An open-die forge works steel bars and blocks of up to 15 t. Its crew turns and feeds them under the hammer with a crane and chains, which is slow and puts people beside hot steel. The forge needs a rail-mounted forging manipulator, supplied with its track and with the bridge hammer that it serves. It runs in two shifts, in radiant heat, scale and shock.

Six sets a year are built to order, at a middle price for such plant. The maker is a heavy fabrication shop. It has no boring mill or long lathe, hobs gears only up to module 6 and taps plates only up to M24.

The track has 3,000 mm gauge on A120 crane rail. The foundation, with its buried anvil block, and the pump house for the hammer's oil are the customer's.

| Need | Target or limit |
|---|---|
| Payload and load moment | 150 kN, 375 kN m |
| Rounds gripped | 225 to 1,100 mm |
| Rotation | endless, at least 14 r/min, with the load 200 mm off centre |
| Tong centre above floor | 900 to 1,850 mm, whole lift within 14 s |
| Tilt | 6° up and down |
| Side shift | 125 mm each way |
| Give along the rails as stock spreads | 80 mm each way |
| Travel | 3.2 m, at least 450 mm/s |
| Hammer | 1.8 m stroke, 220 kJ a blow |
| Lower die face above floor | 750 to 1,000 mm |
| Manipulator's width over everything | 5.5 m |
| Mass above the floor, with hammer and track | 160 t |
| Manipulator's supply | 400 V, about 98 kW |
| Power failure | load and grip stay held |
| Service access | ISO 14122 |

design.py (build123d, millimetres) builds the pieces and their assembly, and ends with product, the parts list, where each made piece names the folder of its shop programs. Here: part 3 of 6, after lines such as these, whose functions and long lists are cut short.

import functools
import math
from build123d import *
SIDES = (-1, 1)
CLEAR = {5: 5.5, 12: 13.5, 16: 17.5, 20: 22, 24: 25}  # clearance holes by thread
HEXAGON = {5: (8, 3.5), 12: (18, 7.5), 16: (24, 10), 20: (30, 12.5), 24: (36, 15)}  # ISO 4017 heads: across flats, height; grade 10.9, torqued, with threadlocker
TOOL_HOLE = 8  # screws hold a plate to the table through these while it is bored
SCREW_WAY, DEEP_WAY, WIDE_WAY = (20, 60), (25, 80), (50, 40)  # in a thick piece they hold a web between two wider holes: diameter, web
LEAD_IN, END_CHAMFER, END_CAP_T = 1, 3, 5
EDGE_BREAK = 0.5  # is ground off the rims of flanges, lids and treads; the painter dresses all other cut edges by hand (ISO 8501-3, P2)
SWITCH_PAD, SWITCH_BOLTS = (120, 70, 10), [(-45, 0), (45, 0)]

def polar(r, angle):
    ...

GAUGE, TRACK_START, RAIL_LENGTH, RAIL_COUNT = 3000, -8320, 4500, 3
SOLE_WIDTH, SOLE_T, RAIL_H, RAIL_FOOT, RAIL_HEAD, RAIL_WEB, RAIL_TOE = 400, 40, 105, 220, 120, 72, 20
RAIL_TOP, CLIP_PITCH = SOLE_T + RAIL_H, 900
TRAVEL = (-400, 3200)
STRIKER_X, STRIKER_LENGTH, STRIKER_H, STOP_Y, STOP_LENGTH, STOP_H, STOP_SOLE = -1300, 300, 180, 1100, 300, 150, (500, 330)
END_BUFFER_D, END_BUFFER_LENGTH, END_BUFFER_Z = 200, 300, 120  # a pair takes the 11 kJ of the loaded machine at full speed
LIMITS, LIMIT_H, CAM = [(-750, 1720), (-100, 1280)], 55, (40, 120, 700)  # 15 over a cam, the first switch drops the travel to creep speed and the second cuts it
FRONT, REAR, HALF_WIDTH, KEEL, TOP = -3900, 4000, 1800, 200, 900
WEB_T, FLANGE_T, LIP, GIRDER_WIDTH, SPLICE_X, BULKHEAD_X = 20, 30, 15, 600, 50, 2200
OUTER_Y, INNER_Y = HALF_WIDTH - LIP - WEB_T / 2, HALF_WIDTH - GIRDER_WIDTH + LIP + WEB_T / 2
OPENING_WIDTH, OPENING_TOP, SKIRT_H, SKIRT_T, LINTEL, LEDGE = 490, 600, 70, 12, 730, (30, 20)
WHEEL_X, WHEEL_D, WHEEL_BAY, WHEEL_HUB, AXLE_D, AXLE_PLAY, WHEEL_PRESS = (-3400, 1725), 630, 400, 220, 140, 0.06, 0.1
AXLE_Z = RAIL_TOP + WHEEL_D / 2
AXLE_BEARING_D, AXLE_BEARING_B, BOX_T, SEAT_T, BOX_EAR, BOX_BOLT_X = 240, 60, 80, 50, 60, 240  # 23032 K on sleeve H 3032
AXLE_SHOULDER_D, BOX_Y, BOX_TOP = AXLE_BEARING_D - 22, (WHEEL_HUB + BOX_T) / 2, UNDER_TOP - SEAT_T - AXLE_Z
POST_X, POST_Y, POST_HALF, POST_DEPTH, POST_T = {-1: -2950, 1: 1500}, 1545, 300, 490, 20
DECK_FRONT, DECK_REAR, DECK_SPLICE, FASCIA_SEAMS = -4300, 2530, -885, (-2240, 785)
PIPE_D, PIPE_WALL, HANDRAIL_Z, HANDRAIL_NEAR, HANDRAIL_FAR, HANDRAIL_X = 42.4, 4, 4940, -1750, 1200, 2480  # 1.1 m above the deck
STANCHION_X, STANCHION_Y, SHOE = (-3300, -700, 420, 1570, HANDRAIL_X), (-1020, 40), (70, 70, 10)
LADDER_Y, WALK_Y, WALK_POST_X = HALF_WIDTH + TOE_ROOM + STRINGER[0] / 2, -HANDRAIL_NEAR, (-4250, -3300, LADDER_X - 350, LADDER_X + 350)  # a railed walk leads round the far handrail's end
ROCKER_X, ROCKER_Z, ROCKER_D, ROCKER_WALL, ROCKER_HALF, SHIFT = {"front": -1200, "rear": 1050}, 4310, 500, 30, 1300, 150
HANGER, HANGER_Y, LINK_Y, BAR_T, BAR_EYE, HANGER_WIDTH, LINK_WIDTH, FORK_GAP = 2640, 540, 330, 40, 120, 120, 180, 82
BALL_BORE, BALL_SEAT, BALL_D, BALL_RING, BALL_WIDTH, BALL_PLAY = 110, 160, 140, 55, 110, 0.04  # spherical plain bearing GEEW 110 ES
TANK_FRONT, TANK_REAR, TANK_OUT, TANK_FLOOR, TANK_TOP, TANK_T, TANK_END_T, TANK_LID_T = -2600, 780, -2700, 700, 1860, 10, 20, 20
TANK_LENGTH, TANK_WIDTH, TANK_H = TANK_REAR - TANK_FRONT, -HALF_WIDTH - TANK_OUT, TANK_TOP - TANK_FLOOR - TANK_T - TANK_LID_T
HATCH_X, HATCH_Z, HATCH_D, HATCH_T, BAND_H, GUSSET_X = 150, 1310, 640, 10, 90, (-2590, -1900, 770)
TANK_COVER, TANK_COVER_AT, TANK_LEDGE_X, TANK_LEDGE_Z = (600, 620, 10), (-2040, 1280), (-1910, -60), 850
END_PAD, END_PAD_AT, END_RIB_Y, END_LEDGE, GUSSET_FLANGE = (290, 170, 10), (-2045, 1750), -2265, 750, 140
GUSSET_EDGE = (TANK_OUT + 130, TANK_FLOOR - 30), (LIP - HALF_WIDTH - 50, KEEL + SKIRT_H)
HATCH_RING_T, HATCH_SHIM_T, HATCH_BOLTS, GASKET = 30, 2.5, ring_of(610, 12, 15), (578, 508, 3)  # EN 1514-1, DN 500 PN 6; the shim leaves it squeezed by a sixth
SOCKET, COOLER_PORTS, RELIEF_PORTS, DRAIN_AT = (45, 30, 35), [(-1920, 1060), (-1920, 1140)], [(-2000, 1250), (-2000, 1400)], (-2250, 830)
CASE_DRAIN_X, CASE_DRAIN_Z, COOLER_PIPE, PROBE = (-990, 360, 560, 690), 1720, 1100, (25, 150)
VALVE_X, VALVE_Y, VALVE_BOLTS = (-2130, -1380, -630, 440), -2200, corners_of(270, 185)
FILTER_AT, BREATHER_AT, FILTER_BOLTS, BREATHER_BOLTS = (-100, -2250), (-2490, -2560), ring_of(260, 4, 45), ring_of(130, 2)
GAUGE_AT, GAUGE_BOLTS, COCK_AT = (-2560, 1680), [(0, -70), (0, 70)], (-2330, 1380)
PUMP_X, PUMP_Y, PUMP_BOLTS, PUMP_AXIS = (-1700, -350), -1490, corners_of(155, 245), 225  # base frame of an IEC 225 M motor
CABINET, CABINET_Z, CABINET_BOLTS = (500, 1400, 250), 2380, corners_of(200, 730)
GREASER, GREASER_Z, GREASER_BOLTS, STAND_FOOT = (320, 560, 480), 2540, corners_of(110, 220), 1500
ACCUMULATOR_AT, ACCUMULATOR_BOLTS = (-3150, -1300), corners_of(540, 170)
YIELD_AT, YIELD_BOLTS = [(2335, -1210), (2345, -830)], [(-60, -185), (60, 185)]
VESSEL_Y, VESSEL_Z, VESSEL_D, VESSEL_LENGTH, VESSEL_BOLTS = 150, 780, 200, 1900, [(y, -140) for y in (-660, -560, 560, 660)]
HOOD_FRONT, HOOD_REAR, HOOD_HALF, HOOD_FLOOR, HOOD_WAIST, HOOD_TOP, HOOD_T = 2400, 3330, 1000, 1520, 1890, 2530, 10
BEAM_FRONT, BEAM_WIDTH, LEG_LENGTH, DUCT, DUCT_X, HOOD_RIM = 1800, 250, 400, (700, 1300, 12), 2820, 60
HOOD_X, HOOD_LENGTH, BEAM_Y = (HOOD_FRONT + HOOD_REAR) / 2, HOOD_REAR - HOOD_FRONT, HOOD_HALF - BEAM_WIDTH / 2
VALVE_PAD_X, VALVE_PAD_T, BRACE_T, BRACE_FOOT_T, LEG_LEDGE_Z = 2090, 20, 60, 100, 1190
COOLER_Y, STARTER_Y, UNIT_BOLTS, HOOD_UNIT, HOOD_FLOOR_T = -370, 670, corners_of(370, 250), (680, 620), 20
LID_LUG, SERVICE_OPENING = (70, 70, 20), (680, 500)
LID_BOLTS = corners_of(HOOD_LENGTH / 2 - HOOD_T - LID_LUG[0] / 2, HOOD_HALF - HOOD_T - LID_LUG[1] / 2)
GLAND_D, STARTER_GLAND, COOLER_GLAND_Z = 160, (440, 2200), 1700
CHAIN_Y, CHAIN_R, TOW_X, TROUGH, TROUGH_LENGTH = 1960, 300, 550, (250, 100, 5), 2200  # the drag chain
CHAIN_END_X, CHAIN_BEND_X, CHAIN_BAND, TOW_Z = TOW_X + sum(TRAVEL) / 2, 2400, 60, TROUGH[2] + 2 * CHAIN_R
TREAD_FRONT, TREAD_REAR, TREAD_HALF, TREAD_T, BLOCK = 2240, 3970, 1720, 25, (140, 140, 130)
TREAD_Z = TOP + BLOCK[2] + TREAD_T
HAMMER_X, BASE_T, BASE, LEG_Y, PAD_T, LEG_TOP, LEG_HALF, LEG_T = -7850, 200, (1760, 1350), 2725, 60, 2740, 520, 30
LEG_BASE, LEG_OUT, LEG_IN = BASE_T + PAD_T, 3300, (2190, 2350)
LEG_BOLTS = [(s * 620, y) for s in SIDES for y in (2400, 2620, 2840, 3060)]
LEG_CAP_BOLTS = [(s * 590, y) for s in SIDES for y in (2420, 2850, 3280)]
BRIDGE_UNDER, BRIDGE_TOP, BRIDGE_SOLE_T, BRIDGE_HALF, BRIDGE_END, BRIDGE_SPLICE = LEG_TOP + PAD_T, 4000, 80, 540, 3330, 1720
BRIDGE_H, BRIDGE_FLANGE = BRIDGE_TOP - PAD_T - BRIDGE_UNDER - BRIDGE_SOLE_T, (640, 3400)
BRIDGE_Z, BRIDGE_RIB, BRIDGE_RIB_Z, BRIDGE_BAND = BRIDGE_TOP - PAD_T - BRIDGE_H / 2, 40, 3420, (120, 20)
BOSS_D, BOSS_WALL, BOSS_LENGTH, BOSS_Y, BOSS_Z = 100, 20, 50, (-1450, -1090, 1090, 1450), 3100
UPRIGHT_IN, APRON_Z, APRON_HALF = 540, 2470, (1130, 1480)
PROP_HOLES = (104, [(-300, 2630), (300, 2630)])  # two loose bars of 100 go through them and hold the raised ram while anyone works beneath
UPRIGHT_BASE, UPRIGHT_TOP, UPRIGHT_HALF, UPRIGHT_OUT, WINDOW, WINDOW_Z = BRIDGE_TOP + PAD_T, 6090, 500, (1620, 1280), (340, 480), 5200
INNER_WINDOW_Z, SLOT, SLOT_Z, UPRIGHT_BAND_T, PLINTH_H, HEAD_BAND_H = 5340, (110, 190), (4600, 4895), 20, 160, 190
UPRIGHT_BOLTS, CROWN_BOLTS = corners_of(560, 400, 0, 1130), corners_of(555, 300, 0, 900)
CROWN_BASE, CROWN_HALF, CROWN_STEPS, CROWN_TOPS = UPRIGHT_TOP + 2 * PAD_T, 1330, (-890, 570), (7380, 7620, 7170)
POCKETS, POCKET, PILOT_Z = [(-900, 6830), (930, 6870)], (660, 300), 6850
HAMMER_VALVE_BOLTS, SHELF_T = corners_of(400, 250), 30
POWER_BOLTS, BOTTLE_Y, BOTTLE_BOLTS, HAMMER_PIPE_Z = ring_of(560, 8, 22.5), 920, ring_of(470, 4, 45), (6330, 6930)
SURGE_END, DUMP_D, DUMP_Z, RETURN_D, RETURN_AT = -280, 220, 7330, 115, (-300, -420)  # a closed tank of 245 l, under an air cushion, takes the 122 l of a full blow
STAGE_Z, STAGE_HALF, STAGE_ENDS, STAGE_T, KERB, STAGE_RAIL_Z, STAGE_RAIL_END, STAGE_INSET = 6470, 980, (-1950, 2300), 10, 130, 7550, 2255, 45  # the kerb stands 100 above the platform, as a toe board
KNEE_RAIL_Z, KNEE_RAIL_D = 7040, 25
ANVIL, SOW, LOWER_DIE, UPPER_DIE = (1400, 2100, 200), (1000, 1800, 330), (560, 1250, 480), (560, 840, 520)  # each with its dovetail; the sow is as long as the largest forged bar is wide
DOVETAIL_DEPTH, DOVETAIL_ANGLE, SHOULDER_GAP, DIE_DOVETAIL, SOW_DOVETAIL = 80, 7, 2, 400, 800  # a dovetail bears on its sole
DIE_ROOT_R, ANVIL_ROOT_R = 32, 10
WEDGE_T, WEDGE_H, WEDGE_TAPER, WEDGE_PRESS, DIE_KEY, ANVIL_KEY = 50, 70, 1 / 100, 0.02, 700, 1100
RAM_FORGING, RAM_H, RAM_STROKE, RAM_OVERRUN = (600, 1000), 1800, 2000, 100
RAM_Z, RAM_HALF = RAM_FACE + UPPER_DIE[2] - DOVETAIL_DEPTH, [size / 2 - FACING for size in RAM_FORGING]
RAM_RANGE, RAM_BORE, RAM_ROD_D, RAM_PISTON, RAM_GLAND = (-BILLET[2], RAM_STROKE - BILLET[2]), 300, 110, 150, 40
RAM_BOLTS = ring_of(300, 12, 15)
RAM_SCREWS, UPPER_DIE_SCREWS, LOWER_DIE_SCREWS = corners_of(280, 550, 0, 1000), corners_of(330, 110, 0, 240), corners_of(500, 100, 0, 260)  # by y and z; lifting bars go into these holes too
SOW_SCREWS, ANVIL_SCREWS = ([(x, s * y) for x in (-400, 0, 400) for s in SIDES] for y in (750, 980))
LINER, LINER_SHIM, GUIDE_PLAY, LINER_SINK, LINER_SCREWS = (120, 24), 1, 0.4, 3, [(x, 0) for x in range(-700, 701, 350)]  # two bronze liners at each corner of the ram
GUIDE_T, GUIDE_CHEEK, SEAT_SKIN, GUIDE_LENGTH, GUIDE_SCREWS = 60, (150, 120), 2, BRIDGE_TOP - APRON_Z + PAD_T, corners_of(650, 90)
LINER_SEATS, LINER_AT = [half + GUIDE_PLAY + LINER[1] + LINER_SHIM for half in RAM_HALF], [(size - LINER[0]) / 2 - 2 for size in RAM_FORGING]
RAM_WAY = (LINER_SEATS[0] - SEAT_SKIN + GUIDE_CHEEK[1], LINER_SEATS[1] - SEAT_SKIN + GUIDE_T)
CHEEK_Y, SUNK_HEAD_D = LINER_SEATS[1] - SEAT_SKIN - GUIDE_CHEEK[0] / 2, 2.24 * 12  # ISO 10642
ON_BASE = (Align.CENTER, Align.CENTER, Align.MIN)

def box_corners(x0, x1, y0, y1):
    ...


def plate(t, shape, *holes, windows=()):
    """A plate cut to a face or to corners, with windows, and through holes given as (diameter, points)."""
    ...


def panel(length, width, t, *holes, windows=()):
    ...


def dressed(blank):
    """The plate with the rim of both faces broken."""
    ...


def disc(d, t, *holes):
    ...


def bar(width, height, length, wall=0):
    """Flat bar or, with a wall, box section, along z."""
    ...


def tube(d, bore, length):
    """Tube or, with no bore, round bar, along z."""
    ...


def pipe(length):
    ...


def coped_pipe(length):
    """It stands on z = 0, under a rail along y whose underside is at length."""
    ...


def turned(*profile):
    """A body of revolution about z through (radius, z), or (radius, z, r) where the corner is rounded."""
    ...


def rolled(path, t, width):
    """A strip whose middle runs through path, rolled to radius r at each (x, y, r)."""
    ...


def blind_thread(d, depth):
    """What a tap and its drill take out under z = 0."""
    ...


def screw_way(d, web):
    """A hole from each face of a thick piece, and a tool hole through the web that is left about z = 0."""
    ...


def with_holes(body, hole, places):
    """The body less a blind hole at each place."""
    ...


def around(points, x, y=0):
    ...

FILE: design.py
def make_hatch_shim():
    return disc(HATCH_D, HATCH_SHIM_T, (GASKET[0] + 0.4, [(0, 0)]), (CLEAR[12], HATCH_BOLTS))


def make_hatch_gasket():
    return tube(*GASKET)


def make_tank_hatch():
    return disc(HATCH_D, HATCH_T, (CLEAR[12], HATCH_BOLTS))


def make_tank_band():
    return bar(SKIRT_T, BAND_H, TANK_LENGTH + 2 * SKIRT_T)


def make_tank_end_band():
    return bar(SKIRT_T, BAND_H, TANK_WIDTH)


def make_tank_cover():
    w, h, t = TANK_COVER
    return plate(t, [(x, y, 150) for x, y in box_corners(-w / 2, w / 2, -h / 2, h / 2)])


def make_tank_ledge():
    return bar(*LEDGE, TANK_LEDGE_X[1] - TANK_LEDGE_X[0])


def make_tank_end_ledge():
    return bar(*LEDGE, END_LEDGE)


def make_tank_end_rib():
    return bar(*LEDGE, TANK_TOP - TANK_LID_T - TANK_LEDGE_Z - LEDGE[1] / 2)


def make_tank_end_pad():
    return panel(*END_PAD)


def make_tank_gusset():
    web, (outer, inner) = LIP - HALF_WIDTH, GUSSET_EDGE
    return plate(WEB_T, [(web, TANK_FLOOR), (outer[0], TANK_FLOOR), outer, inner, (web, inner[1])])


def make_gusset_flange():
    return panel(GUSSET_FLANGE, math.dist(*GUSSET_EDGE), SKIRT_T)


# Bought hydraulics and electrics, each standing on z = 0
SUCTION_AT, SUCTION_BORE, SUCTION_VALVE, UNIT_FOOT = 640, 50, 110, 20


def make_valve_bank():
    """Manifold with three ISO 4401 size 08 stacks and their solenoids."""
    with BuildPart() as bank:
        Box(600, 420, UNIT_FOOT, align=ON_BASE)
        Box(560, 280, 210, align=ON_BASE)
        with GridLocations(190, 1, 3, 1):
            Box(120, 230, 340, align=ON_BASE)
            Box(70, 130, 440, align=ON_BASE)
            with Locations((0, 0, 400)):
                Cylinder(30, 320, rotation=(90, 0, 0))
            with Locations((0, 0, 130)):
                Cylinder(32, 340, rotation=(90, 0, 0))
        with Locations(*VALVE_BOLTS):
            Hole(CLEAR[16] / 2)
    return bank.part


def flanged_unit(profile, d, holes):
    body = turned((0, 0), *profile)
    with BuildPart() as unit:
        add(body)
        with Locations(*holes):
            Hole(CLEAR[d] / 2)
    return unit.part


def make_return_filter():
    return flanged_unit([(160, 0), (160, UNIT_FOOT), (85, UNIT_FOOT), (85, 430), (100, 430), (100, 560, 25), (0, 560)], 16, FILTER_BOLTS)


def make_breather():
    return flanged_unit([(82, 0), (82, 15), (35, 15), (35, 90), (48, 90), (48, 200, 20), (0, 200)], 12, BREATHER_BOLTS)


def make_level_gauge():
    """Its probe reaches into the oil; it is sold with a seal in its flange."""
    with BuildPart() as gauge:
        Box(80, 180, 15, align=ON_BASE)
        Box(60, 100, 40, align=ON_BASE)
        Cylinder(PROBE[0] / 2 - 0.5, PROBE[1], align=(Align.CENTER, Align.CENTER, Align.MAX))
        with Locations(*GAUGE_BOLTS):
            Hole(CLEAR[12] / 2)
    return gauge.part


def make_tank_socket():
    return tube(*SOCKET)


def make_suction_valve():
    with BuildPart() as valve:
        Cylinder(45, SUCTION_VALVE, align=ON_BASE)
        with Locations((0, 60, SUCTION_VALVE / 2)):
            Cylinder(12, 60, rotation=(90, 0, 0))
        with Locations((60, 90, SUCTION_VALVE / 2)):
            Box(160, 8, 25)
        Hole(SUCTION_BORE / 2)
    return valve.part


def make_switch_pad():
    return panel(*SWITCH_PAD, (5, SWITCH_BOLTS))


def switch_case(width, height, button=0):
    with BuildPart() as case:
        Box(105, 24, 4, align=ON_BASE)
        Box(width, width, height, align=ON_BASE)
        if button:
            Cylinder(20, height + button, align=ON_BASE)
        with Locations(*SWITCH_BOLTS):
            Hole(CLEAR[5] / 2)
    return case.part


def make_stop_button():
    return switch_case(68, 53, 40)


def make_limit_switch():
    return switch_case(40, LIMIT_H)


def make_guide_oiler():
    return switch_case(68, 200, 20)


def make_cable_cleat():
    with BuildPart() as cleat:
        Box(150, 40, 80, align=ON_BASE)
        for x, d in ((-30, 42), (35, 18)):
            with Locations(Plane((x, 0, 40), z_dir=(0, 1, 0))):
                Hole(d / 2)
    return cleat.part


def make_grommet():
    """It is 2 % over its hole."""
    r = 1.02 * GLAND_D / 2
    return turned((r - 10, -HOOD_T - 4), (r, -HOOD_T - 4), (r, 0), (r + 10, 0), (r + 10, 6), (r - 10, 6))


def make_earth_stud():
    return turned((0, 0), (12, 0), (12, 20), (6, 20), (6, 45), (0, 45))


def make_sample_cock():
    body = turned((0, -TANK_END_T), (10, -TANK_END_T), (10, 0), (35, 0), (35, 110, 10), (0, 110))
    with BuildPart() as cock:
        add(body)
        with Locations((0, 0, 70)):
            Cylinder(25, 330, rotation=(0, 90, 0))
    return cock.part


def make_pump_set():
    """Motor, bell housing and piston pump on one axis along x."""
    body = turned((0, -480), (200, -480, 50), (200, -330), (215, -330), (215, 300), (222, 300), (222, 340), (140, 500), (110, 500), (110, 790, 20), (0, 790))
    with BuildPart() as pump:
        Box(380, 540, UNIT_FOOT, align=ON_BASE)
        Box(380, 200, 80, align=ON_BASE)
        with Locations((0, 0, PUMP_AXIS)):
            add(body, rotation=(0, 90, 0))
        with Locations((60, 0, 420)):
            Box(220, 220, 120, align=ON_BASE)
        with Locations(*[(x, y, UNIT_FOOT) for x, y in PUMP_BOLTS]):
            Hole(CLEAR[16] / 2, UNIT_FOOT + 1)
    return pump.part


def make_control_cabinet():
    with BuildPart() as cabinet:
        Box(*CABINET, align=ON_BASE)
        with GridLocations(400, 1, 2, 1):
            Box(60, CABINET[1] + 120, 10, align=ON_BASE)
        with Locations((0, 0, CABINET[2])):
            Box(CABINET[0] - 30, CABINET[1] - 30, 15, align=ON_BASE)
        with Locations((CABINET[0] / 2, -350, CABINET[2] / 2)):
            Cylinder(20, 60, rotation=(0, 90, 0))  # stop button
        with Locations(*CABINET_BOLTS):
            Hole(CLEAR[16] / 2)
    return cabinet.part


def make_greaser_stand():
    return plate(WEB_T, box_corners(-GREASER[0] / 2, GREASER[0] / 2, STAND_FOOT - GREASER_Z, GREASER[1] / 2), (CLEAR[16], GREASER_BOLTS))


def make_greaser():
    with BuildPart() as cabinet:
        Box(*GREASER, align=ON_BASE)
        with Locations((GREASER[0] / 2, 0, GREASER[2] / 2)):
            Box(24, GREASER[1] - 40, GREASER[2] - 40)  # door
        with Locations(*[Plane((x, y, 0), z_dir=(0, 0, -1)) for x, y in GREASER_BOLTS]):
            Hole(8, 30)
    return cabinet.part


def hood_unit(height):
    with BuildPart() as unit:
        Box(820, 560, UNIT_FOOT, align=ON_BASE)
        Box(*HOOD_UNIT, height, align=ON_BASE)
        with Locations(*UNIT_BOLTS):
            Hole(CLEAR[16] / 2)
    return unit.part


def make_cooler_set():
    return hood_unit(700)


def make_starter_cabinet():
    """Its door, with the isolator's handle, swings out through the hood's far side."""
    case, middle = hood_unit(570), (HOOD_TOP - HOOD_T - HOOD_WAIST) / 2 - HOOD_FLOOR_T
    with BuildPart() as cabinet:
        add(case)
        with Locations(Plane((0, HOOD_UNIT[1] / 2, middle), x_dir=(1, 0, 0), z_dir=(0, 1, 0))):
            Box(SERVICE_OPENING[0] - 60, SERVICE_OPENING[1] - 20, 25, align=ON_BASE)
            with Locations((220, 0)):
                Cylinder(35, 60, align=ON_BASE)
    return cabinet.part


def make_accumulator_bank():
    bottle = turned((0, 0), (160, 0), (160, 600, 120), (0, 600))
    with BuildPart() as bank:
        Box(1140, 400, UNIT_FOOT, align=ON_BASE)
        with Locations(*[(x, 0, UNIT_FOOT) for x in (-330, 0, 330)]):
            add(bottle)
        with Locations((0, 0, 600 + UNIT_FOOT)):
            Box(700, 60, 40, align=ON_BASE)
        with Locations(*ACCUMULATOR_BOLTS):
            Hole(CLEAR[16] / 2)
    return bank.part


def make_yield_block():
    with BuildPart() as block:
        with BuildSketch():
            RectangleRounded(240, 300, 25)
        extrude(amount=630)
        Box(130, 170, 730, align=ON_BASE)
        with Locations(*YIELD_BOLTS):
            Box(70, 72, UNIT_FOOT, align=ON_BASE)
            Hole(CLEAR[16] / 2)
    return block.part


def make_rear_vessel():
    half, r = VESSEL_LENGTH / 2, VESSEL_D / 2
    body = turned((0, -half), (r, -half, r - 10), (r, half, r - 10), (0, half))
    with BuildPart() as vessel:
        with Locations((0, 0, r + 20)):
            add(body, rotation=(0, 90, 0))
        with GridLocations(1220, 1, 2, 1):
            with Locations((0, -65)):
                Box(160, 210, UNIT_FOOT, align=ON_BASE)
            Box(160, 70, 50, align=ON_BASE)
        with Locations(*VESSEL_BOLTS):
            Hole(CLEAR[16] / 2)
    return vessel.part


# Raised rear box
def make_hood_leg():
    return bar(LEG_LENGTH, BEAM_WIDTH, HOOD_FLOOR - TOP, HOOD_T)


def make_hood_beam():
    return bar(BEAM_WIDTH, HOOD_WAIST - HOOD_FLOOR, HOOD_REAR - HOOD_T - BEAM_FRONT, HOOD_T)


def make_hood_beam_cap():
    return panel(BEAM_WIDTH - 8, HOOD_WAIST - HOOD_FLOOR - 8, END_CAP_T)


def make_valve_pad():
    return panel(610, 430, VALVE_PAD_T, (16, VALVE_BOLTS))


def make_duct_wall():
    return panel(DUCT[1], HOOD_FLOOR - TOP, DUCT[2])


def make_duct_end():
    return panel(DUCT[0] - 2 * DUCT[2], HOOD_FLOOR - TOP, DUCT[2])


def make_hood_floor():
    return panel(HOOD_LENGTH - 2 * HOOD_T, 2 * (HOOD_HALF - BEAM_WIDTH), HOOD_FLOOR_T, (400, [(0, COOLER_Y)]), (16, around(UNIT_BOLTS, 0, COOLER_Y)))


def make_starter_shelf():
    return panel(HOOD_LENGTH - 2 * HOOD_T, HOOD_UNIT[1], HOOD_FLOOR_T, (16, UNIT_BOLTS))


def make_hood_side():
    return panel(HOOD_LENGTH - 2 * HOOD_T, HOOD_TOP - HOOD_T - HOOD_WAIST, HOOD_T)


def make_hood_far_side():
    """The starter's door opens through it."""
    w, h = SERVICE_OPENING
    return panel(HOOD_LENGTH - 2 * HOOD_T, HOOD_TOP - HOOD_T - HOOD_WAIST, HOOD_T, windows=[[(x, y, 30) for x, y in box_corners(-w / 2, w / 2, -h / 2, h / 2)]])


def make_lid_lug():
    return panel(*LID_LUG, (12, [(0, 0)]))


def make_hood_back():
    return panel(2 * HOOD_HALF, HOOD_TOP - HOOD_T - HOOD_FLOOR, HOOD_T)


def make_hood_front():
    inner, top = HOOD_HALF - BEAM_WIDTH, HOOD_TOP - HOOD_T
    half = [(inner, HOOD_FLOOR), (inner, HOOD_WAIST), (HOOD_HALF, HOOD_WAIST), (HOOD_HALF, top)]
    vents = [box_corners(-650, -100, z, z + 40) for z in range(2000, 2400, 80)]
    return plate(HOOD_T, half + [(-x, z) for x, z in half[::-1]], (GLAND_D, [STARTER_GLAND, (COOLER_Y, COOLER_GLAND_Z)]), windows=vents)


def make_hood_lid():
    return dressed(panel(HOOD_LENGTH + 2 * SKIRT_T, 2 * (HOOD_HALF + SKIRT_T), HOOD_T, (CLEAR[12], LID_BOLTS)))


def make_hood_side_rim():
    return bar(SKIRT_T, HOOD_RIM, HOOD_LENGTH)


def make_hood_end_rim():
    return bar(SKIRT_T, HOOD_RIM, 2 * (HOOD_HALF + SKIRT_T))


def make_hood_brace():
    return plate(BRACE_T, [(2850, TREAD_Z), (3450, TREAD_Z), (3450, TREAD_Z + 130), (3150, HOOD_FLOOR), (3020, HOOD_FLOOR), (3020, TREAD_Z + 230), (2850, TREAD_Z + 200)])


def make_brace_foot():
    return plate(BRACE_FOOT_T, [(2940, TREAD_Z), (3310, TREAD_Z), (3310, TREAD_Z + 200), (3200, TREAD_Z + 300), (2940, TREAD_Z + 240)])


def make_hood_leg_ledge():
    return bar(*LEDGE, LEG_LENGTH - 4 * HOOD_T)


def make_tread_plate():
    notch = [(TREAD_FRONT, DUCT[1] / 2 + 10), (DUCT_X + DUCT[0] / 2 + 10, DUCT[1] / 2 + 10)]
    return dressed(plate(TREAD_T, [(TREAD_FRONT, -TREAD_HALF), (TREAD_REAR, -TREAD_HALF, 20), (TREAD_REAR, TREAD_HALF, 20), (TREAD_FRONT, TREAD_HALF), *notch, *[(x, -y) for x, y in notch[::-1]]]))


def make_tread_block():
    return bar(*BLOCK)


def make_tread_kerb():
    return bar(60, 100, 800)


def make_tread_chock():
    return bar(160, 120, 100)


# Hammer frame
def slope(a, b):
    """Length of the line from a to b, its middle and its angle."""
    return math.dist(a, b), ((a[0] + b[0]) / 2, (a[1] + b[1]) / 2), math.degrees(math.atan2(b[1] - a[1], b[0] - a[0]))


LEG_SLOPE = slope((LEG_IN[0] + 20, LEG_BASE + 1.5), (LEG_IN[1] + 20, LEG_TOP - 1.5))
APRON_SLOPE = slope((APRON_HALF[0] - 12, APRON_Z + 12), (APRON_HALF[1] - 36, BRIDGE_UNDER - 12))
UPRIGHT_SLOPE = slope((UPRIGHT_OUT[0] - 20, UPRIGHT_BASE + 3), (UPRIGHT_OUT[1] - 20, UPRIGHT_TOP - 3))


def make_hammer_base():
    return dressed(with_holes(panel(*BASE, BASE_T), blind_thread(24, 50), [(x, y - LEG_Y, BASE_T / 2) for x, y in LEG_BOLTS]))


def make_leg_foot():
    return dressed(plate(PAD_T, box_corners(-700, 700, LEG_IN[0] - 100, LEG_OUT + 80), (CLEAR[24], LEG_BOLTS)))


def make_leg_face():
    return dressed(plate(LEG_T, [(LEG_IN[0] - 80, LEG_BASE), (LEG_OUT + 60, LEG_BASE), (LEG_OUT, LEG_BASE + 220, 200), (LEG_OUT, LEG_TOP), (LEG_IN[1], LEG_TOP), (LEG_IN[0] + 14, LEG_BASE + 220, 200)]))


def make_leg_outer_wall():
    return panel(2 * (LEG_HALF - LEG_T), LEG_TOP - LEG_BASE, LEG_T)


def make_leg_inner_wall():
    return panel(2 * (LEG_HALF - LEG_T), LEG_SLOPE[0], LEG_T)


def make_leg_gusset():
    return plate(LEG_T, [(0, 0), (160, 0), (160, 40), (30, 260), (0, 260)])


def make_leg_cap():
    return dressed(plate(PAD_T, box_corners(-BRIDGE_FLANGE[0], BRIDGE_FLANGE[0], LEG_IN[1] - 20, BRIDGE_FLANGE[1]), (CLEAR[24], LEG_CAP_BOLTS)))


RAM_OPENING = box_corners(-RAM_WAY[0], RAM_WAY[0], -RAM_WAY[1], RAM_WAY[1])


def make_bridge_sole():
    return dressed(panel(2 * BRIDGE_FLANGE[0], 2 * BRIDGE_SPLICE, BRIDGE_SOLE_T, windows=[RAM_OPENING]))


def make_bridge_sole_end():
    return dressed(plate(BRIDGE_SOLE_T, box_corners(-BRIDGE_FLANGE[0], BRIDGE_FLANGE[0], BRIDGE_SPLICE, BRIDGE_FLANGE[1]), (24, LEG_CAP_BOLTS)))


def make_bridge_top():
    return dressed(panel(2 * BRIDGE_FLANGE[0], 2 * BRIDGE_SPLICE, PAD_T, (24, [(x, s * y) for x, y in UPRIGHT_BOLTS for s in SIDES]), windows=[RAM_OPENING]))


def make_bridge_top_end():
    return dressed(plate(PAD_T, box_corners(-BRIDGE_FLANGE[0], BRIDGE_FLANGE[0], BRIDGE_SPLICE, BRIDGE_FLANGE[1])))


def make_bridge_web():
    return panel(2 * BRIDGE_SPLICE, BRIDGE_H, LEG_T)


def make_bridge_web_end():
    return panel(BRIDGE_END - BRIDGE_SPLICE, BRIDGE_H, LEG_T)


def make_bridge_wall():
    return panel(2 * (BRIDGE_HALF - LEG_T), BRIDGE_H, LEG_T)


def make_bridge_rib():
    return bar(BRIDGE_RIB, BRIDGE_RIB, BRIDGE_END)


def make_bridge_end_rib():
    return bar(BRIDGE_RIB, BRIDGE_RIB, 2 * (BRIDGE_HALF + BRIDGE_RIB))


def make_bridge_band():
    return bar(BRIDGE_BAND[1], BRIDGE_BAND[0], BRIDGE_END)


def make_bridge_stiffener():
    return bar(20, 50, BRIDGE_TOP - PAD_T - BRIDGE_RIB_Z - BRIDGE_RIB / 2)


def make_bridge_boss():
    return tube(BOSS_D, BOSS_D - 2 * BOSS_WALL, BOSS_LENGTH)


def make_apron_face():
    return plate(BAR_T, [(-APRON_HALF[0], APRON_Z), (APRON_HALF[0], APRON_Z), (APRON_HALF[1], BRIDGE_UNDER), (-APRON_HALF[1], BRIDGE_UNDER)], PROP_HOLES)


def make_apron_end():
    return panel(2 * (LEG_HALF - BAR_T), APRON_SLOPE[0], LEG_T)


def make_apron_sole():
    return dressed(panel(2 * LEG_HALF + 40, 2 * APRON_HALF[0] + 80, PAD_T, windows=[RAM_OPENING]))


def make_lower_guide():
    """It keeps clear of the opening's corners. The liners' seats on it and on the cheeks are milled once the bridge is welded."""
    blank = panel(GUIDE_LENGTH, 2 * RAM_WAY[0] - 6, GUIDE_T, (TOOL_HOLE, GUIDE_SCREWS))
    with BuildPart() as guide:
        add(blank)
        with Locations(*[(0, s * LINER_AT[0], GUIDE_T / 2) for s in SIDES]):
            Box(GUIDE_LENGTH, LINER[0] + 2, 2 * SEAT_SKIN, mode=Mode.SUBTRACT)
    return with_holes(guide.part, blind_thread(12, 30), [(x, s * LINER_AT[0], GUIDE_T / 2 - SEAT_SKIN) for s in SIDES for x, _ in LINER_SCREWS])


def make_guide_cheek():
    t = GUIDE_CHEEK[1] - SEAT_SKIN
    return with_holes(panel(GUIDE_LENGTH, GUIDE_CHEEK[0], t), blind_thread(12, 30), [(x, CHEEK_Y - LINER_AT[1], t / 2) for x, _ in LINER_SCREWS])


def make_guide_liner():
    """Its screws lie sunk, to leave room for wear."""
    with BuildPart() as liner:
        Box(GUIDE_LENGTH, *LINER)
        with Locations(*[(x, y, LINER[1] / 2) for x, y in LINER_SCREWS]):
            CounterSinkHole(CLEAR[12] / 2, SUNK_HEAD_D / 2 + LINER_SINK, counter_sink_angle=90)
    return liner.part


def make_liner_shim():
    """It is chosen to give the ram its play, and changed as the liner wears."""
    return panel(GUIDE_LENGTH, LINER[0], LINER_SHIM, (CLEAR[12], LINER_SCREWS))


def make_liner_screw():
    return turned((0, 0), (SUNK_HEAD_D / 2, 0), (6, 6 - SUNK_HEAD_D / 2), (6, -45), (0, -45))


def make_upright_foot():
    return dressed(plate(PAD_T, box_corners(-610, 610, UPRIGHT_IN, UPRIGHT_OUT[0] + 160), (CLEAR[24], UPRIGHT_BOLTS)))


def make_upright_face():
    out = UPRIGHT_OUT[0]
    return dressed(plate(LEG_T, [(UPRIGHT_IN, UPRIGHT_BASE), (out + 130, UPRIGHT_BASE), (out + 130, UPRIGHT_BASE + 200), (out - 40, UPRIGHT_BASE + 270, 80), (UPRIGHT_OUT[1], UPRIGHT_TOP), (300, UPRIGHT_TOP), (300, UPRIGHT_TOP - 130), (UPRIGHT_IN, UPRIGHT_TOP - 130, 220)],
                         (130, [(1000, WINDOW_Z)])))

def upright_wall(length, middle, *windows):
    """Its windows are given by size and height."""
    openings = [[(x, y + z - middle, 20) for x, y in box_corners(-w / 2, w / 2, -h / 2, h / 2)] for (w, h), z in windows]
    return panel(2 * (UPRIGHT_HALF - LEG_T), length, LEG_T, windows=openings)


def make_upright_inner_wall():
    return upright_wall(UPRIGHT_TOP - UPRIGHT_BASE, (UPRIGHT_TOP + UPRIGHT_BASE) / 2, (WINDOW, INNER_WINDOW_Z), *[(SLOT, z) for z in SLOT_Z])


def make_upright_outer_wall():
    return upright_wall(UPRIGHT_SLOPE[0], UPRIGHT_SLOPE[1][1], (WINDOW, WINDOW_Z))


def make_upright_plinth():
    end, top = UPRIGHT_OUT[0] + 130, UPRIGHT_BASE + PLINTH_H
    return plate(UPRIGHT_BAND_T, [(UPRIGHT_IN, UPRIGHT_BASE), (end, UPRIGHT_BASE), (end, top, 60), (UPRIGHT_IN, top, 60)])


def make_upright_head_band():
    under = UPRIGHT_TOP - HEAD_BAND_H
    return plate(UPRIGHT_BAND_T, [(UPRIGHT_IN, under, 60), (UPRIGHT_OUT[1], under, 60), (UPRIGHT_OUT[1], UPRIGHT_TOP), (UPRIGHT_IN, UPRIGHT_TOP)])


def make_upright_cap():
    return plate(PAD_T, box_corners(-610, 610, 280, CROWN_HALF + 20), (CLEAR[24], CROWN_BOLTS))


def make_crown_floor():
    return panel(1220, 2 * CROWN_HALF + 40, PAD_T, (420, [(0, 0)]), (24, [(x, s * y) for x, y in CROWN_BOLTS for s in SIDES]))


def make_crown_face():
    (left, right), (low, high, shelf) = CROWN_STEPS, CROWN_TOPS
    pockets = [[(a, b, 20) for a, b in box_corners(y - POCKET[0] / 2, y + POCKET[0] / 2, z - POCKET[1] / 2, z + POCKET[1] / 2)] for y, z in POCKETS]
    return dressed(plate(LEG_T, [(-CROWN_HALF, CROWN_BASE), (CROWN_HALF, CROWN_BASE), (CROWN_HALF, shelf - BAR_T), (right, shelf - BAR_T), (right, high - PAD_T), (left, high - PAD_T), (left, low), (-CROWN_HALF, low, 220)],
                         (16, [(s * 110, PILOT_Z) for s in SIDES]), windows=pockets))


SHELL_T = 20
CROWN_SHELL = [(SHELL_T / 2 - CROWN_HALF, CROWN_BASE), (SHELL_T / 2 - CROWN_HALF, CROWN_TOPS[0] - SHELL_T / 2, 210), (CROWN_STEPS[0], CROWN_TOPS[0] - SHELL_T / 2)]
CROWN_INSIDE = 2 * (LEG_HALF - LEG_T)


def make_crown_shell():
    return rolled(CROWN_SHELL, SHELL_T, CROWN_INSIDE)


def make_crown_end():
    return panel(CROWN_INSIDE, CROWN_TOPS[2] - BAR_T - CROWN_BASE, LEG_T, (RETURN_D + 25, [(0, z - (CROWN_TOPS[2] - BAR_T + CROWN_BASE) / 2) for z in HAMMER_PIPE_Z]))


def make_valve_shelf():
    """It lies level with a pocket's sill, so that the valve slides out."""
    return panel(CROWN_INSIDE, POCKET[0], SHELF_T, (20, HAMMER_VALVE_BOLTS))


def make_crown_step():
    return panel(CROWN_INSIDE, CROWN_TOPS[1] - PAD_T - CROWN_TOPS[2] + BAR_T, LEG_T)


def make_surge_wall():
    return plate(LEG_T, box_corners(-CROWN_INSIDE / 2, CROWN_INSIDE / 2, CROWN_TOPS[2] - BAR_T, CROWN_TOPS[1] - PAD_T), (DUMP_D + 2, [(0, DUMP_Z)]))


def make_surge_floor():
    return plate(LEG_T, box_corners(-CROWN_INSIDE / 2, CROWN_INSIDE / 2, CROWN_STEPS[0], SURGE_END + LEG_T), (RETURN_D + 2, [RETURN_AT]))


def make_crown_roof():
    return dressed(plate(PAD_T, box_corners(-LEG_HALF - 10, LEG_HALF + 10, CROWN_STEPS[0] - 10, CROWN_STEPS[1] + 10), (400, [(0, 0)]), (24, POWER_BOLTS)))


def make_crown_shelf():
    return plate(BAR_T, box_corners(-LEG_HALF - 10, LEG_HALF + 10, CROWN_STEPS[1], CROWN_HALF + 10), (120, [(0, BOTTLE_Y)]), (24, around(BOTTLE_BOLTS, 0, BOTTLE_Y)))


def stage_plate(end):
    return plate(STAGE_T, [(-STAGE_HALF, 0), (-LEG_HALF, 0), (-LEG_HALF, CROWN_HALF), (LEG_HALF, CROWN_HALF), (LEG_HALF, 0), (STAGE_HALF, 0), (STAGE_HALF, end), (-STAGE_HALF, end)])


def make_stage_near():
    return stage_plate(-STAGE_ENDS[0])


def make_stage_far():
    return stage_plate(STAGE_ENDS[1])


def make_stage_near_kerb():
    return bar(STAGE_T, KERB, -STAGE_ENDS[0])


def make_stage_far_kerb():
    return bar(STAGE_T, KERB, STAGE_ENDS[1])


def make_stage_end_kerb():
    return bar(STAGE_T, KERB, 2 * (STAGE_HALF + STAGE_T))


def make_stage_bracket():
    return plate(STAGE_T, [(0, 0), (0, -220), (30, -220), (520, -30), (520, 0)])


def make_stage_stanchion():
    """It also serves at the deck's front, where the rails are as high."""
    foot = STAGE_Z + SHOE[2]
    blank = coped_pipe(STAGE_RAIL_Z - PIPE_D / 2 - foot)
    with BuildPart() as post:
        add(blank)
        with Locations(Plane((0, 0, KNEE_RAIL_Z - foot), z_dir=(0, 1, 0))):
            Hole(KNEE_RAIL_D / 2)
    return post.part


def make_stage_side_rail():
    return pipe(STAGE_RAIL_END - STAGE_ENDS[0] - STAGE_INSET + PIPE_D)


def make_stage_end_rail():
    return pipe(2 * (STAGE_HALF - STAGE_INSET) - PIPE_D)


def make_side_knee_rail():
    return tube(KNEE_RAIL_D, 0, STAGE_RAIL_END - STAGE_ENDS[0] - STAGE_INSET + PIPE_D)


def make_end_knee_rail():
    return tube(KNEE_RAIL_D, 0, 2 * (STAGE_HALF - STAGE_INSET) - PIPE_D)


# Hammer: ram, dies and power head
# A flank is (a plane at its root, with y away from the metal and z out of the floor; its taper along x; how far the floor reaches).
FLANK_COS, FLANK_SIN = polar(1, DOVETAIL_ANGLE)


def slot_flanks(width, face, up):
    """A slot in a face that looks up (1) or down (-1). On the far side it has room for a wedge, which is driven in from the manipulator's side."""
    floor, reach = face - up * DOVETAIL_DEPTH, (width + WEDGE_T) / 2 + 10
    return [(Plane((0, -width / 2, floor), x_dir=(up, 0, 0), z_dir=(0, 0, up)), 0, reach),
            (Plane((0, width / 2 + WEDGE_T / FLANK_COS, floor), x_dir=(-up, 0, 0), z_dir=(0, 0, up)), up * WEDGE_TAPER / FLANK_COS, reach)]


def tenon_flanks(width, sole, up, block):
    height = DOVETAIL_DEPTH + SHOULDER_GAP
    neck = width / 2 - height * FLANK_SIN / FLANK_COS
    return [(Plane((0, s * neck, sole - up * height), x_dir=(s * up, 0, 0), z_dir=(0, 0, up)), 0, block[1] / 2 - neck + 1) for s in SIDES]


RAM_SLOT, UPPER_TENON, LOWER_TENON = slot_flanks(DIE_DOVETAIL, 0, -1), tenon_flanks(DIE_DOVETAIL, UPPER_DIE[2], 1, UPPER_DIE), tenon_flanks(DIE_DOVETAIL, 0, -1, LOWER_DIE)
SOW_SLOT, SOW_TENON, ANVIL_SLOT = slot_flanks(DIE_DOVETAIL, SOW[2], 1), tenon_flanks(SOW_DOVETAIL, 0, -1, SOW), slot_flanks(SOW_DOVETAIL, ANVIL[2], 1)


def flank_section(r, reach):
    """Down the flank, round the groove of radius r at its root, and along the floor."""
    top = DOVETAIL_DEPTH + 2 * SHOULDER_GAP
    return [(top * FLANK_SIN / FLANK_COS, top), (0, 0), (r * FLANK_COS, -r * FLANK_SIN - r), (2 * r * FLANK_COS, -2 * r * FLANK_SIN), (2 * r / FLANK_COS, 0), (reach, 0), (reach, top)]


def dovetailed(size, flanks, r, broken=False):
    """A block on z = 0, with dovetails along x."""
    with BuildPart() as block:
        Box(*size, align=ON_BASE)
        if broken:
            chamfer(block.edges().filter_by(Plane.XY), EDGE_BREAK)
        for root, taper, reach in flanks:
            lip, foot, groove, *floor = flank_section(r, reach)
            with BuildSketch(Plane(root.origin, x_dir=root.y_dir, z_dir=root.x_dir)):
                with BuildLine():
                    ThreePointArc(foot, groove, floor[0])
                    Polyline(*floor, lip, foot)
                make_face()
            extrude(amount=size[0], dir=root.x_dir + root.y_dir * taper, both=True, mode=Mode.SUBTRACT)
    return block.part


def along_x(points):
    return [Plane((0, y, z), z_dir=(1, 0, 0)) for y, z in points]


def make_ram():
    ram = dovetailed((2 * RAM_HALF[0], 2 * RAM_HALF[1], RAM_H), RAM_SLOT, DIE_ROOT_R)
    ram = with_holes(ram, screw_way(*DEEP_WAY), along_x(RAM_SCREWS))
    return with_holes(ram, blind_thread(24, 50), [(x, y, RAM_H) for x, y in RAM_BOLTS])


def with_lifting_holes(block, size):
    """An M24 hole in each side takes a hoist ring."""
    return with_holes(block, blind_thread(24, 50), [Plane((0, s * size[1] / 2, 0.6 * size[2]), z_dir=(0, s, 0)) for s in SIDES])


def die(size, tenon, screws):
    return with_lifting_holes(with_holes(dovetailed(size, tenon, DIE_ROOT_R), screw_way(*DEEP_WAY), along_x(screws)), size)


def make_upper_die():
    return die(UPPER_DIE, UPPER_TENON, UPPER_DIE_SCREWS)


def make_lower_die():
    return die(LOWER_DIE, LOWER_TENON, LOWER_DIE_SCREWS)


SOW_MIDDLE = (SOW[2] + DOVETAIL_DEPTH) / 2


def make_sow_block():
    block = with_holes(dovetailed(SOW, SOW_SLOT + SOW_TENON, ANVIL_ROOT_R), screw_way(*WIDE_WAY), [(x, y, SOW_MIDDLE) for x, y in SOW_SCREWS])
    return with_lifting_holes(block, SOW)


def make_anvil_cap():
    return with_holes(dovetailed(ANVIL, ANVIL_SLOT, ANVIL_ROOT_R, broken=True), screw_way(*WIDE_WAY), [(x, y, ANVIL[2] / 2) for x, y in ANVIL_SCREWS])


def wedge(length):
    """Its straight side is at y = 0. It locks itself, and is driven further when it works loose."""
    thin, thick = (WEDGE_T + WEDGE_PRESS + s * WEDGE_TAPER * length / 2 for s in SIDES)
    return plate(WEDGE_H, [(-length / 2, -WEDGE_PRESS), (length / 2, -WEDGE_PRESS), (length / 2, thick), (-length / 2, thin)])


def make_die_key():
    return wedge(DIE_KEY)


def make_anvil_key():
    return wedge(ANVIL_KEY)


def make_power_cylinder():
    """Its foot hangs in the crown, and holds the quick-drain valve, the load-holding valve and the rod catcher."""
    top, rod = RAM_GLAND + RAM_STROKE + 2 * RAM_OVERRUN + RAM_PISTON, RAM_ROD_D / 2 + 0.1
    body = turned((rod, -600), (195, -600, 20), (195, 0), (320, 0), (320, 60), (240, 60), (240, 300), (300, 300), (300, 400), (260, 400), (260, 500), (220, 500), (220, 2560),
                  (250, 2560), (250, 2640), (235, 2640), (235, 2680), (250, 2680), (250, 2760), (235, 2760), (235, 2800), (245, 2800), (245, 2900, 40), (95, 2900), (95, 3070, 60), (0, 3070),
                  (0, top), (RAM_BORE / 2, top), (RAM_BORE / 2, RAM_GLAND), (rod, RAM_GLAND))
    with BuildPart() as cylinder:
        add(body)
        with Locations((-60, -240, 2700)):
            Cylinder(115, 330)
        with Locations((*polar(228, -30), 500)):
            Cylinder(15, 2060, align=ON_BASE)  # gas line to the head
        with Locations(*[(x, y, 60) for x, y in POWER_BOLTS]):
            Hole(CLEAR[24] / 2, 61)
    return cylinder.part


def make_ram_rod():
    piston, r = CROWN_TOPS[1] + RAM_GLAND + RAM_OVERRUN - RAM_RANGE[0] - RAM_Z - RAM_H, RAM_BORE / 2 - 0.1
    return flanged_unit([(190, 0), (190, 60), (RAM_ROD_D / 2, 60, 40), (RAM_ROD_D / 2, piston), (r, piston), (r, piston + RAM_PISTON), (0, piston + RAM_PISTON)], 24, RAM_BOLTS)


def make_gas_bottle():
    return flanged_unit([(270, 0), (270, 60), (180, 60), (180, 2250), (192, 2250), (192, 2400, 50), (35, 2400), (12, 2760), (0, 2760)], 24, BOTTLE_BOLTS)


def make_hammer_valve():
    with BuildPart() as valve:
        Box(900, 560, SHELF_T, align=ON_BASE)
        Box(700, 480, 260, align=ON_BASE)
        with Locations(*[(0, y, 170) for y in (-150, 0, 150)]):
            Cylinder(60, 900, rotation=(0, 90, 0))
        with Locations(*HAMMER_VALVE_BOLTS):
            Hole(CLEAR[20] / 2)
    return valve.part


def make_pilot_valve():
    with BuildPart() as valve:
        Box(280, 120, UNIT_FOOT, align=ON_BASE)
        Box(140, 190, 130, align=ON_BASE)
        with GridLocations(220, 1, 2, 1):
            Hole(CLEAR[16] / 2)
    return valve.part


@functools.cache
def make_bolt(d, length):
    flats, height = HEXAGON[d]
    with BuildPart() as bolt:
        with BuildSketch():
            RegularPolygon(flats / 2, 6, major_radius=False)
        extrude(amount=height)
        Cylinder(d / 2, length, align=(Align.CENTER, Align.CENTER, Align.MAX))
    return bolt.part


# Placing. Turning a plate over (sx or sy = -1) mirrors it.
def aim(point, z_dir, x_dir=None):
    return Location(Plane(point, x_dir=x_dir, z_dir=z_dir))


def flat(x, y, z, sx=1, sy=1):
    return aim((x, y, z), (0, 0, sx * sy), (sx, 0, 0))


def side(x, y, z, turn=0, sx=1):
    """A plate stands along the rails; a bar lies across them."""
    return aim((x, y, z), (0, -sx, 0), (sx, 0, 0)) * Rot(0, 0, turn)


def cross(x, y, z, turn=0, sy=1):
    """A plate stands across the rails; a bar lies along them."""
    return aim((x, y, z), (sy, 0, 0), (0, sy, 0)) * Rot(0, 0, turn)


def face_of(frame, half, s):
    """The face that lies half from the frame's middle plane, on side s, with z pointing out of it."""
    return frame * Rot(0 if s > 0 else 180, 0, 0) * Pos(0, 0, half)


def spots(frames, points, z=0):
    return [frame * Pos(x, y, z) for frame in frames for x, y in points]


def leaning(x, line, sy):
    """A plate whose length follows a slope in the y-z plane."""
    _, (y, z), angle = line
    run, rise = polar(1, angle)
    return aim((x, sy * y, z), (0, -rise, sy * run), (1, 0, 0))


copies, standard = {}, {}


def on(body, make, places, name=None):
    """Copies of a piece on one body, or on a body each; they are noted for the product's lists."""
    name, shape = name or make.__name__[5:].replace("_", " ").capitalize(), make()
    placed = [place * shape for place in places]
    for k, copy in enumerate(placed):
        kind = copies.setdefault(name, [])
        kind.append({"name": f"{name}-{len(kind) + 1}", "body": body if isinstance(body, str) else body[k * len(body) // len(placed)], "place": places[k], "solid": copy, "box": copy.bounding_box()})
    return placed


def bolts(body, name, d, length, places):
    standard[name] = f"ISO4017 M{d}x{length}"
    return on(body, lambda: make_bolt(d, length), places, name)


def every(*kinds):
    return [copy["name"] for kind in kinds for copy in copies[kind]]


def touching(a, b):
    """Two copies of one body meet along a face."""
    shared = sorted(min(p, q) - max(u, v) for p, q, u, v in zip(a["box"].max, b["box"].max, a["box"].min, b["box"].min))
    return a["body"] == b["body"] and shared[0] > -2 and shared[1] > 5 and a["solid"].distance_to(b["solid"]) < 2


def joined(how, kind, *others):
    return [[a["name"], b["name"], how] for other in others for a in copies[kind] for b in copies[other] if (other != kind or a["name"] < b["name"]) and touching(a, b)]


def welded(kind, *others):
    """MAG fillet welds, or butt welds, dressed flush, where plates meet edge to edge; the welder grinds their bevels, which are not drawn."""
    return joined("weld", kind, *others)


def chosen(kind, numbers):
    return [copy for k, copy in enumerate(copies[kind], 1) if not numbers or k in numbers]


UP, DOWN, AHEAD, BEHIND, NEAR, FAR = (0, 0, 1), (0, 0, -1), (-1, 0, 0), (1, 0, 0), (0, -1, 0), (0, 1, 0)


def way_of(copy, way):
    """A direction, or one that goes by the copy: along its own axis, or out from the middle of the track."""
    if way in ("axis", "back"):
        return tuple(round(v * (1 if way == "axis" else -1), 6) + 0 for v in Plane(copy["place"]).z_dir)
    if way in ("out", "in"):
        return 0, math.copysign(1, copy["box"].center().Y) * (1 if way == "out" else -1), 0
    return way


def fit(kind, way=UP, travel=4000, *numbers):
    """A step for each copy of a piece."""
    return [{"put": [copy["name"]], "from": way_of(copy, way), "travel": travel} for copy in chosen(kind, numbers)]


def fit_all(kind, way="axis", travel=200, *numbers):
    """One step for all copies that come the same way."""
    ways = {}
    for copy in chosen(kind, numbers):
        ways.setdefault(way_of(copy, way), []).append(copy["name"])
    return [{"put": names, "from": way, "travel": travel} for way, names in ways.items()]


def fit_unit(kinds, way, travel, *numbers):
    """The parts of a bought unit go in together."""
    return [{"put": [part["name"] for part in parts], "from": way_of(parts[0], way), "travel": travel} for parts in zip(*[chosen(kind, numbers) for kind in kinds])]


def group(name, *steps):
    """Built aside; its first piece is simply laid down."""
    first, *rest = [step for part in steps for step in part]
    return [{"group": name, "steps": [{"put": first["put"]}, *rest]}]


def lower(name, way=UP, travel=6000):
    return [{"put": ["@" + name], "from": way, "travel": travel}]


def fit_along(kind, path):
    """A step for each copy, along moves that go by where it stands."""
    return [{"put": [copy["name"]], "path": path(copy["place"].position)} for copy in copies[kind]]


def pinned(kind, *numbers, then=()):
    """Each pin, with its nipple in it, along its axis, and its two bolts; then: the rest of its way, from there outward."""
    steps = []
    for n in numbers:
        pin, screws = chosen(kind, [n]), chosen(kind + " bolt", [2 * n - 1, 2 * n])
        nipple = min(range(len(copies["Grease nipple"])), key=lambda k: (copies["Grease nipple"][k]["place"].position - pin[0]["place"].position).length)
        steps += group(f"{kind} {n}", fit(kind, UP, 0, n), fit("Grease nipple", "axis", 50, nipple + 1))
        for name, copy in zip([f"@{kind} {n}"] + [screw["name"] for screw in screws], pin + screws):
            way = way_of(copy, "axis")
            length = sum(abs(v) * size for v, size in zip(way, copy["box"].size))
            steps.append({"put": [name], "path": [[round(v * (length + 15)) for v in way], *then]})
    return steps


def capped(*pins):
    """Nipples, caps and their bolts for the tongs' pins, which are counted through: toggles' 1 to 4, levers' 5 and 6, jaws' 7 and 8."""
    caps, before = [2 * n - k for n in pins for k in (1, 0)], len(copies["Link pin"]) + len(copies["Ball pin"])
    return fit_all("Grease nipple", "axis", 50, *[before + n for n in caps]) + fit_all("Pin cap", "axis", 200, *caps) + fit_all("Pin cap bolt", "axis", 200, *[2 * n - k for n in caps for k in (1, 0)])


def balls(*numbers):
    """Each spherical bearing is lowered beside its eye and pressed in up to the shoulder."""
    return [{"put": [f"Ball outer-{n}", f"Ball inner-{n}"], "path": [(0, -BALL_WIDTH, 0), (0, 0, 1500)]} for n in numbers]


def made(material, finish, *kinds):
    return {kind: {"folder": kind.lower().replace(" ", "_"), "material": material, "finish": finish} for kind in kinds}


def bought(name, finish, threads=None, **kilograms):
    """A bought unit, with the mass of each of its parts."""
    material = "phosphor bronze" if finish == "bronze" else "steel"
    parts = {kind.replace("_", " "): {"bought": name, "finish": finish, "material": material, "grams": round(kg * 1000)} for kind, kg in kilograms.items()}
    for kind, listed in (threads or {}).items():
        parts[kind]["threads"] = listed
    return parts


def thread(male, d, pitch, start, end):
    return {"male": male, "d": d, "pitch": pitch, "from": start, "to": end}


def joint(name, kind, on_body, moves, at, axis, **more):
    return {"name": name, "type": kind, "on": on_body, "moves": moves, "at": at, "axis": axis, **more}


def run(d, *way, body="chassis", finish="black rubber"):
    """A hose or cable through points; a body's name stands before the points that move with it."""
    points = []
    for item in way:
        if isinstance(item, str):
            body = item
        else:
            points.append((body, Vector(item)))
    spans = [(b - a).normalized() for (_, a), (_, b) in zip(points, points[1:])]
    headings = [(before + after).normalized() for before, after in zip(spans[:1] + spans, spans + spans[-1:])]
    return {"d": d, "finish": finish, "through": [[body, tuple(point), [round(v, 3) for v in heading]] for (body, point), heading in zip(points, headings)]}


def twin(d, step, *way, drain=None):
    """Two lines side by side, as the two ports of a cylinder or motor need; a motor's case drain lies between them, but for its first points, which drain gives."""
    middle, aside, lines = run(16, *way), Vector(step) / 2, ([], [])
    for k, (body, point, heading) in enumerate(middle["through"]):
        if k:
            aside = (aside - Vector(heading) * aside.dot(Vector(heading))).normalized() * aside.length
        for s, line in zip(SIDES, lines):
            line += [body, Vector(point) + aside * s]
    return [run(d, *line) for line in lines] + ([] if drain is None else [run(16, *drain, *way[len(drain):])])


def in_chain(y):
    """The way through the drag chain, so far from its middle: from the tow arm round the bend to the fixed end in the trough."""
    z = TROUGH[2] + CHAIN_BAND / 2 + CHAIN_R
    bend = [(CHAIN_BEND_X + a, CHAIN_Y + y, z + b) for a, b in (polar(CHAIN_R, angle) for angle in range(90, -91, -45))]
    return [(TOW_X, CHAIN_Y + y, z + CHAIN_R), (TOW_X + 200, CHAIN_Y + y, z + CHAIN_R), *bend, "track", (CHAIN_END_X, CHAIN_Y + y, z - CHAIN_R)]


def pair(name):
    return ["near " + name, "far " + name]


if __name__ == "__main__":
    HX, quarters, ends = HAMMER_X, [(a, b) for a in SIDES for b in SIDES], list(ROCKER_X)
    rails = [(TRACK_START + (k + 0.5) * RAIL_LENGTH, s * GAUGE / 2) for s in SIDES for k in range(RAIL_COUNT)]
    end_stops = [(STRIKER_X + reach + sx * (STRIKER_LENGTH / 2 + END_BUFFER_LENGTH), sx, s) for sx, reach in zip(SIDES, TRAVEL) for s in SIDES]
    clips = [flat(TRACK_START + (k + 0.5) * CLIP_PITCH, s * GAUGE / 2 + t * RAIL_FOOT / 2, SOLE_T, t, t) for s, t in quarters for k in range(RAIL_COUNT * RAIL_LENGTH // CLIP_PITCH)]
    wheels, wheel_bodies = [side(x, s * GAUGE / 2, AXLE_Z, 0, s) for x in WHEEL_X for s in SIDES], pair("front wheel") + pair("rear wheel")
    boxes = [wheel * Rot(0, 90 + 90 * s, 0) * Pos(0, 0, -BOX_Y) for wheel in wheels for s in SIDES]
    axle_bearings = spots(boxes, [(0, 0)], BOX_T / 2)
    drives = [side(WHEEL_X[0], s * (INNER_Y - WEB_T / 2), AXLE_Z, 0, s) for s in SIDES]
    post_y = [(sx, sy * (POST_Y + t * (POST_DEPTH - POST_T) / 2)) for sx, sy in quarters for t in SIDES]
    drilled_cheek = (1, -(POST_Y - (POST_DEPTH - POST_T) / 2))
    cabinet = side(POST_X[1], POST_DEPTH / 2 - POST_Y, CABINET_Z, 0, -1)
    stanchions = [(x, y, 90) for y, row in ((HANDRAIL_NEAR, STANCHION_X[1:]), (HANDRAIL_FAR, STANCHION_X), (WALK_Y, WALK_POST_X[:3])) for x in row] + [(HANDRAIL_X, y, 0) for y in STANCHION_Y] + [(WALK_POST_X[3], WALK_Y, 0), (WALK_POST_X[0], HANDRAIL_NEAR, 90)]
    rail_ends = {HANDRAIL_NEAR: (DECK_FRONT + PIPE_D / 2, HANDRAIL_X), HANDRAIL_FAR: (STANCHION_X[0], HANDRAIL_X), WALK_Y: WALK_POST_X[:3:2]}
